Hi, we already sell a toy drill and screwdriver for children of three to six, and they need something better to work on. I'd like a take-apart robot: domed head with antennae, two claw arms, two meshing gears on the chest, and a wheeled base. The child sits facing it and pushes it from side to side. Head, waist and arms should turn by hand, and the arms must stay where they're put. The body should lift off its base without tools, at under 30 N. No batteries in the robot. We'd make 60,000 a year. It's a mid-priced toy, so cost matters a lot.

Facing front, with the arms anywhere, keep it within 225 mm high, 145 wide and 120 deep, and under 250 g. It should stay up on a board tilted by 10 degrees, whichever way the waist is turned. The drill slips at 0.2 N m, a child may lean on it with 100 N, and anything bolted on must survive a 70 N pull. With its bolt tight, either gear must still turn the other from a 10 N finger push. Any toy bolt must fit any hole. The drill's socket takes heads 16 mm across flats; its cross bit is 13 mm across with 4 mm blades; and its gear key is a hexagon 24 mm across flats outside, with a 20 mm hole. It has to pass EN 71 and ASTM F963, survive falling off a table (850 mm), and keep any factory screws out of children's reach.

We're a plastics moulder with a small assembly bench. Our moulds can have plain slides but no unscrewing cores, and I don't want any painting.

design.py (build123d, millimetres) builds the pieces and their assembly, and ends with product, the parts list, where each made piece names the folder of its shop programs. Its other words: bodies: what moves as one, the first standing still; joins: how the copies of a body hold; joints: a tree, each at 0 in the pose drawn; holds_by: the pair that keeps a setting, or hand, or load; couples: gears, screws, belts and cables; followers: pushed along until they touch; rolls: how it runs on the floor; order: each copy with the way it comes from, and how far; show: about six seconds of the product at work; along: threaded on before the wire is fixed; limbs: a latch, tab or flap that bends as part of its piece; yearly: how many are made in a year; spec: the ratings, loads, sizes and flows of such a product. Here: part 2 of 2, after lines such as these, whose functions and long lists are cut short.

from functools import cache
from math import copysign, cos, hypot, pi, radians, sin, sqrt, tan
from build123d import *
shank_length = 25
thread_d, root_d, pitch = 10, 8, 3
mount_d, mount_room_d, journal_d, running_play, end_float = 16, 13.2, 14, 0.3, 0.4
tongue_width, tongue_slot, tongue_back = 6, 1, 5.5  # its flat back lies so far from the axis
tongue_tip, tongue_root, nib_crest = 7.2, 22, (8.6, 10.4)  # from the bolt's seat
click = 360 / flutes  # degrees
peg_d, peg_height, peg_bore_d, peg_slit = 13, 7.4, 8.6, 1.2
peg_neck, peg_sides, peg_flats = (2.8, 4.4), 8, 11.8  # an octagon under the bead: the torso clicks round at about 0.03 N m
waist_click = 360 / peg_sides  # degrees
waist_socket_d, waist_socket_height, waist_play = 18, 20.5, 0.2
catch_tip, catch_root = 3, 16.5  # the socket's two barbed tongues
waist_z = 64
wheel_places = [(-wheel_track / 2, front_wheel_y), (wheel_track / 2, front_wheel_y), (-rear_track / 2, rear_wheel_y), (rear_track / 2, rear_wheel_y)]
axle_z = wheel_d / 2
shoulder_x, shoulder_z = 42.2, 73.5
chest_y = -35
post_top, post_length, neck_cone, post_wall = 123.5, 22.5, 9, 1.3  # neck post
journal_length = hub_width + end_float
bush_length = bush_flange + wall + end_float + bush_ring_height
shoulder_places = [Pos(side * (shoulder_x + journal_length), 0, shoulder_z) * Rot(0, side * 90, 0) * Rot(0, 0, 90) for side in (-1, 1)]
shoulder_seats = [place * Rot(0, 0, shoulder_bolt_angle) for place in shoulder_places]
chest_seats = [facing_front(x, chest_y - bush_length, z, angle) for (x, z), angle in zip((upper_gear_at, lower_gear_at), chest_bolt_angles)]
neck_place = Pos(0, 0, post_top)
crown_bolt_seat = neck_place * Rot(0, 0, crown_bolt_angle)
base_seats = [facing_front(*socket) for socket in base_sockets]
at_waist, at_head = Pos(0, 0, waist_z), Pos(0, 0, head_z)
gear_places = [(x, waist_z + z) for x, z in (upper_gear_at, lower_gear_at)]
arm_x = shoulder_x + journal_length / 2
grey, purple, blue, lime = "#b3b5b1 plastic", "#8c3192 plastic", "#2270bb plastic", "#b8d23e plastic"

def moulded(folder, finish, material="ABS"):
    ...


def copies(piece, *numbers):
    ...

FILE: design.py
# Each bolt is driven in and out by hand or with the set's drill: its copy, what it screws into, its seat, and the turns that free it
bolts = {
    "crown bolt": ("Clear bolt-1", "torso", at_waist * crown_bolt_seat, 7.5),
    "right shoulder bolt": ("Lime bolt-1", "torso", at_waist * shoulder_seats[0], 7.5),
    "left shoulder bolt": ("Lime bolt-2", "torso", at_waist * shoulder_seats[1], 7.5),
    "upper gear bolt": ("Orange bolt-1", "torso", at_waist * chest_seats[0], 5.5),
    "lower gear bolt": ("Turquoise bolt-4", "torso", at_waist * chest_seats[1], 5.5),
    "column bolt": ("Turquoise bolt-1", "base", base_seats[0], 7.5),
    "right skirt bolt": ("Turquoise bolt-2", "base", base_seats[1], 7.5),
    "left skirt bolt": ("Turquoise bolt-3", "base", base_seats[2], 7.5),
}


def bolt_axis(name):
    axis = bolts[name][2].z_axis
    return [round(v, 3) for v in axis.position], [round(v) for v in axis.direction]


def bolt_joint(name):
    (at, way), (_, socket, _, turns) = bolt_axis(name), bolts[name]
    return {"name": name, "type": "screw", "on": socket, "moves": name, "at": at, "axis": way, "pitch": pitch, "range": [0, 360 * turns], "comes_out": True}


def screwed_in(name):
    at, way = bolt_axis(name)
    return {"put": [bolts[name][0]], "from": way, "travel": shank_length + 2, "lead": pitch, "at": at}


# Each pair of tongues: the copy that has it and its place, tip and root, inner and outer side, the degrees through which it bends (inward is positive), and what it rides on
tongues = {
    "waist catch": ("Waist socket-1", at_waist, (catch_tip, catch_root), (peg_flats / 2, waist_socket_d / 2), -3, ["Base front-1", "Base back-1"]),
    "neck detent": ("Neck post-1", at_waist * neck_place, (-tongue_tip, -tongue_root), (tongue_back, mount_d / 2), 2, ["Head floor-1"]),
    **{f"{name} detent": (f"Shoulder mount-{k}", at_waist * place, (-tongue_tip, -tongue_root), (tongue_back, mount_d / 2), 2, [f"Arm-{k}"])
       for k, (name, place) in enumerate(zip(("right shoulder", "left shoulder"), shoulder_places), 1)},
}


def tongue_limb(name, number, side):
    copy, place, (tip, root), (inner, outer), bend, _ = tongues[name]
    edge, past = (tongue_width + tongue_slot) / 2, copysign(tongue_slot / 2, tip - root)
    across, along = sorted((side * (inner - 0.2), side * (outer + 0.2))), sorted((tip + past, root + past))
    pivot = (place * Pos(0, side * (inner + outer) / 2, root)).x_axis
    way = side * copysign(1, bend * past)
    return {"name": f"{name} {number}", "of": copy, "box": [[-edge, across[0], along[0]], [edge, across[1], along[1]]],
            "at": [round(v, 3) for v in pivot.position], "axis": [round(way * v) for v in pivot.direction], "range": [0, abs(bend)]}


up, front, back = [0, 0, 1], [0, -1, 0], [0, 1, 0]
wheel_names = ["right wheel", "left wheel", "right rear wheel", "left rear wheel"]

product = {
    "name": "Take-apart gear robot",
    "yearly": 60000,
    "pieces": {
        "Base front": moulded("base_front", blue),
        "Base back": moulded("base_back", blue),
        "Base floor": moulded("base_floor", blue),
        "Wheel": moulded("wheel", lime),
        "Axle": {"folder": "axle", "material": "cold-heading steel C10C", "finish": "nickel"},
        "Ballast": {"folder": "ballast", "material": "steel DC01", "finish": "nickel"},
        "Torso front": moulded("torso_front", purple),
        "Torso back": moulded("torso_back", purple),
        "Waist socket": moulded("waist_socket", purple, "acetal (POM)"),
        "Neck post": moulded("neck_post", purple, "acetal (POM)"),
        "Shoulder mount": moulded("shoulder_mount", purple, "acetal (POM)"),
        "Head front": moulded("head_front", grey),
        "Head back": moulded("head_back", grey),
        "Head floor": moulded("head_floor", grey),
        "Eye": moulded("eye", "white plastic"),
        "Arm": moulded("arm", grey),
        "Blue gear": moulded("gear", "#72bfd0 plastic"),
        "Lime gear": moulded("gear", lime),
        "Gear bush": moulded("gear_bush", "clear", "PC"),
        "Bush ring": moulded("bush_ring", "clear", "PC"),
        "Turquoise bolt": moulded("bolt", "#56bcc9 plastic"),
        "Lime bolt": moulded("bolt", lime),
        "Orange bolt": moulded("bolt", "#f08238 plastic"),
        "Clear bolt": moulded("bolt", "clear"),  # the clear grade of ABS (MABS)
        "Screw": {"bought": "TAPPING 2.6x8"},
    },
    "bodies": {
        "base": ["Base front-1", "Base back-1", "Base floor-1", "Ballast-1", *copies("Axle", 1, 2, 3, 4), *copies("Screw", 1, 2, 3, 4, 9, 10)],
        "torso": ["Torso front-1", "Torso back-1", "Waist socket-1", "Neck post-1", *copies("Shoulder mount", 1, 2), *copies("Screw", 5, 6, 7, 8), *copies("Gear bush", 1, 2), *copies("Bush ring", 1, 2)],
        "head": ["Head front-1", "Head back-1", "Head floor-1", *copies("Eye", 1, 2)],
        "right arm": ["Arm-1"],
        "left arm": ["Arm-2"],
        "upper gear": ["Blue gear-1"],
        "lower gear": ["Lime gear-1"],
        **{name: [f"Wheel-{k}"] for k, name in enumerate(wheel_names, 1)},
        **{name: [bolts[name][0]] for name in bolts},
    },
    "joins": [
        ["Head front-1", "Head back-1", "weld"],  # ultrasonic, like the rings'
        *[[f"Eye-{k}", "Head front-1", "glue"] for k in (1, 2)],
        *[[f"Bush ring-{k}", f"Gear bush-{k}", "weld"] for k in (1, 2)],
        *[[f"Axle-{k}", "Base floor-1", "press"] for k in (1, 2, 3, 4)],
        ["Base front-1", "Waist socket-1", "snap"],  # the waist's catch: it leaves the torso free to turn, and lets go when pulled
        ["Base back-1", "Waist socket-1", "snap"],
    ],
    "joints": [
        {"name": "waist", "type": "hinge", "on": "base", "moves": "torso", "at": [0, 0, waist_z + peg_height / 2], "axis": up, "holds_by": ["Waist socket-1", "Base front-1"]},
        {"name": "neck", "type": "hinge", "on": "torso", "moves": "head", "at": [0, 0, waist_z + post_top - journal_length / 2], "axis": up, "holds_by": ["Neck post-1", "Head floor-1"]},
        {"name": "right shoulder", "type": "hinge", "on": "torso", "moves": "right arm", "at": [-arm_x, 0, waist_z + shoulder_z], "axis": [-1, 0, 0], "holds_by": ["Shoulder mount-1", "Arm-1"]},
        {"name": "left shoulder", "type": "hinge", "on": "torso", "moves": "left arm", "at": [arm_x, 0, waist_z + shoulder_z], "axis": [-1, 0, 0], "holds_by": ["Shoulder mount-2", "Arm-2"]},
        *[{"name": name, "type": "hinge", "on": "torso", "moves": name, "at": [x, chest_y - bush_length / 2, z], "axis": front} for name, (x, z) in zip(("upper gear", "lower gear"), gear_places)],
        *[{"name": name, "type": "hinge", "on": "base", "moves": name, "at": [x, y, axle_z], "axis": back} for name, (x, y) in zip(wheel_names, wheel_places)],
        *[bolt_joint(name) for name in bolts],
    ],
    "limbs": [tongue_limb(name, number, side) for name in tongues for number, side in ((1, -1), (2, 1))],
    "followers": [{"joint": f"{name} {number}", "between": [f"{name} {number}", *tongues[name][-1]], "toward": -1} for name in tongues for number in (1, 2)],
    "couples": [{"follows": "upper gear", "drive": "lower gear", "ratio": -1, "between": ["Blue gear-1", "Lime gear-1"]}],
    "rolls": {"along": [1, 0, 0], "wheels": [[name, f"Wheel-{k}"] for k, name in enumerate(wheel_names, 1)]},
    "order": [
        {"group": "chassis", "steps": [
            {"put": ["Base floor-1"]},
            {"put": ["Ballast-1"], "from": up, "travel": 15},
            {"put": copies("Screw", 9, 10), "from": up, "travel": 15},
            {"put": copies("Wheel", 1, 2, 3, 4), "from": [0, 0, -1], "travel": 25},
            {"put": copies("Axle", 1, 2), "from": back, "travel": 14},
            {"put": copies("Axle", 3, 4), "from": front, "travel": 14}]},
        {"group": "torso", "steps": [
            {"put": ["Torso front-1"]},
            {"put": ["Waist socket-1", "Neck post-1", *copies("Shoulder mount", 1, 2)], "from": back, "travel": 25},
            {"put": ["Torso back-1"], "from": back, "travel": 25},
            {"put": copies("Screw", 5, 6, 7, 8), "from": back, "travel": 40}]},
        {"group": "head", "steps": [
            {"put": ["Head front-1"]},
            {"put": copies("Eye", 1, 2), "from": front, "travel": 15},
            {"put": ["Head floor-1"], "from": back, "travel": 35},
            {"put": ["Head back-1"], "from": back, "travel": 35}]},
        *[{"group": name, "steps": [
            {"put": [f"Gear bush-{k}"]},
            {"put": [gear_copy], "from": front, "travel": 10},
            {"put": [f"Bush ring-{k}"], "from": front, "travel": 18}]} for k, name, gear_copy in ((1, "upper gear", "Blue gear-1"), (2, "lower gear", "Lime gear-1"))],
        {"put": ["Base front-1"]},
        {"put": ["@chassis"], "from": back, "travel": 45},
        {"put": ["Base back-1"], "from": back, "travel": 55},
        {"put": copies("Screw", 1, 2, 3, 4), "from": back, "travel": 50},
        {"put": ["@torso"], "from": up, "travel": 15},
        {"put": ["@head"], "from": up, "travel": 40},
        screwed_in("crown bolt"),
        {"put": ["Arm-1"], "from": [-1, 0, 0], "travel": 20},
        screwed_in("right shoulder bolt"),
        {"put": ["Arm-2"], "from": [1, 0, 0], "travel": 20},
        screwed_in("left shoulder bolt"),
        {"put": ["@upper gear"], "from": front, "travel": 15},
        screwed_in("upper gear bolt"),
        {"put": ["@lower gear"], "from": front, "travel": 25},
        screwed_in("lower gear bolt"),
        *[screwed_in(name) for name in ("column bolt", "right skirt bolt", "left skirt bolt")],
    ],
    "show": [
        {"move": {"roll": 60, "neck": 2 * click}, "seconds": 1},
        {"move": {"lower gear": 360, "right shoulder": 10 * click, "left shoulder": -4 * click, "neck": -2 * click}, "seconds": 1.8},
        {"move": {"waist": waist_click, "right shoulder": 3 * click, "left shoulder": 6 * click, "neck": click, "column bolt": 1080}, "seconds": 1.4},
        {"move": {"waist": -waist_click, "lower gear": 720, "column bolt": 0}, "seconds": 1.4},
        {"move": {"roll": 0, "waist": 0, "neck": 0, "right shoulder": 0, "left shoulder": 0}, "seconds": 1},
    ],
    "spec": {
        "size": [127, None, 200],
        "grams": 239,
        "work": [{"drive": "lower gear", "by": "hand", "out": "upper gear", "travel": 360, "newtons": 10}],
        "loads": [
            {"joint": "lower gear", "newton_metres": 0.2},  # the set's drill slips at this torque
            {"on": "Clear bolt-1", "newtons": 100, "way": [0, 0, -1]},  # a child leans on the tool
            {"on": "Lime bolt-1", "newtons": 70, "way": [-1, 0, 0]},  # the pull that a toy's parts must bear
            {"on": "Orange bolt-1", "newtons": 70, "way": front},
        ],
    },
}
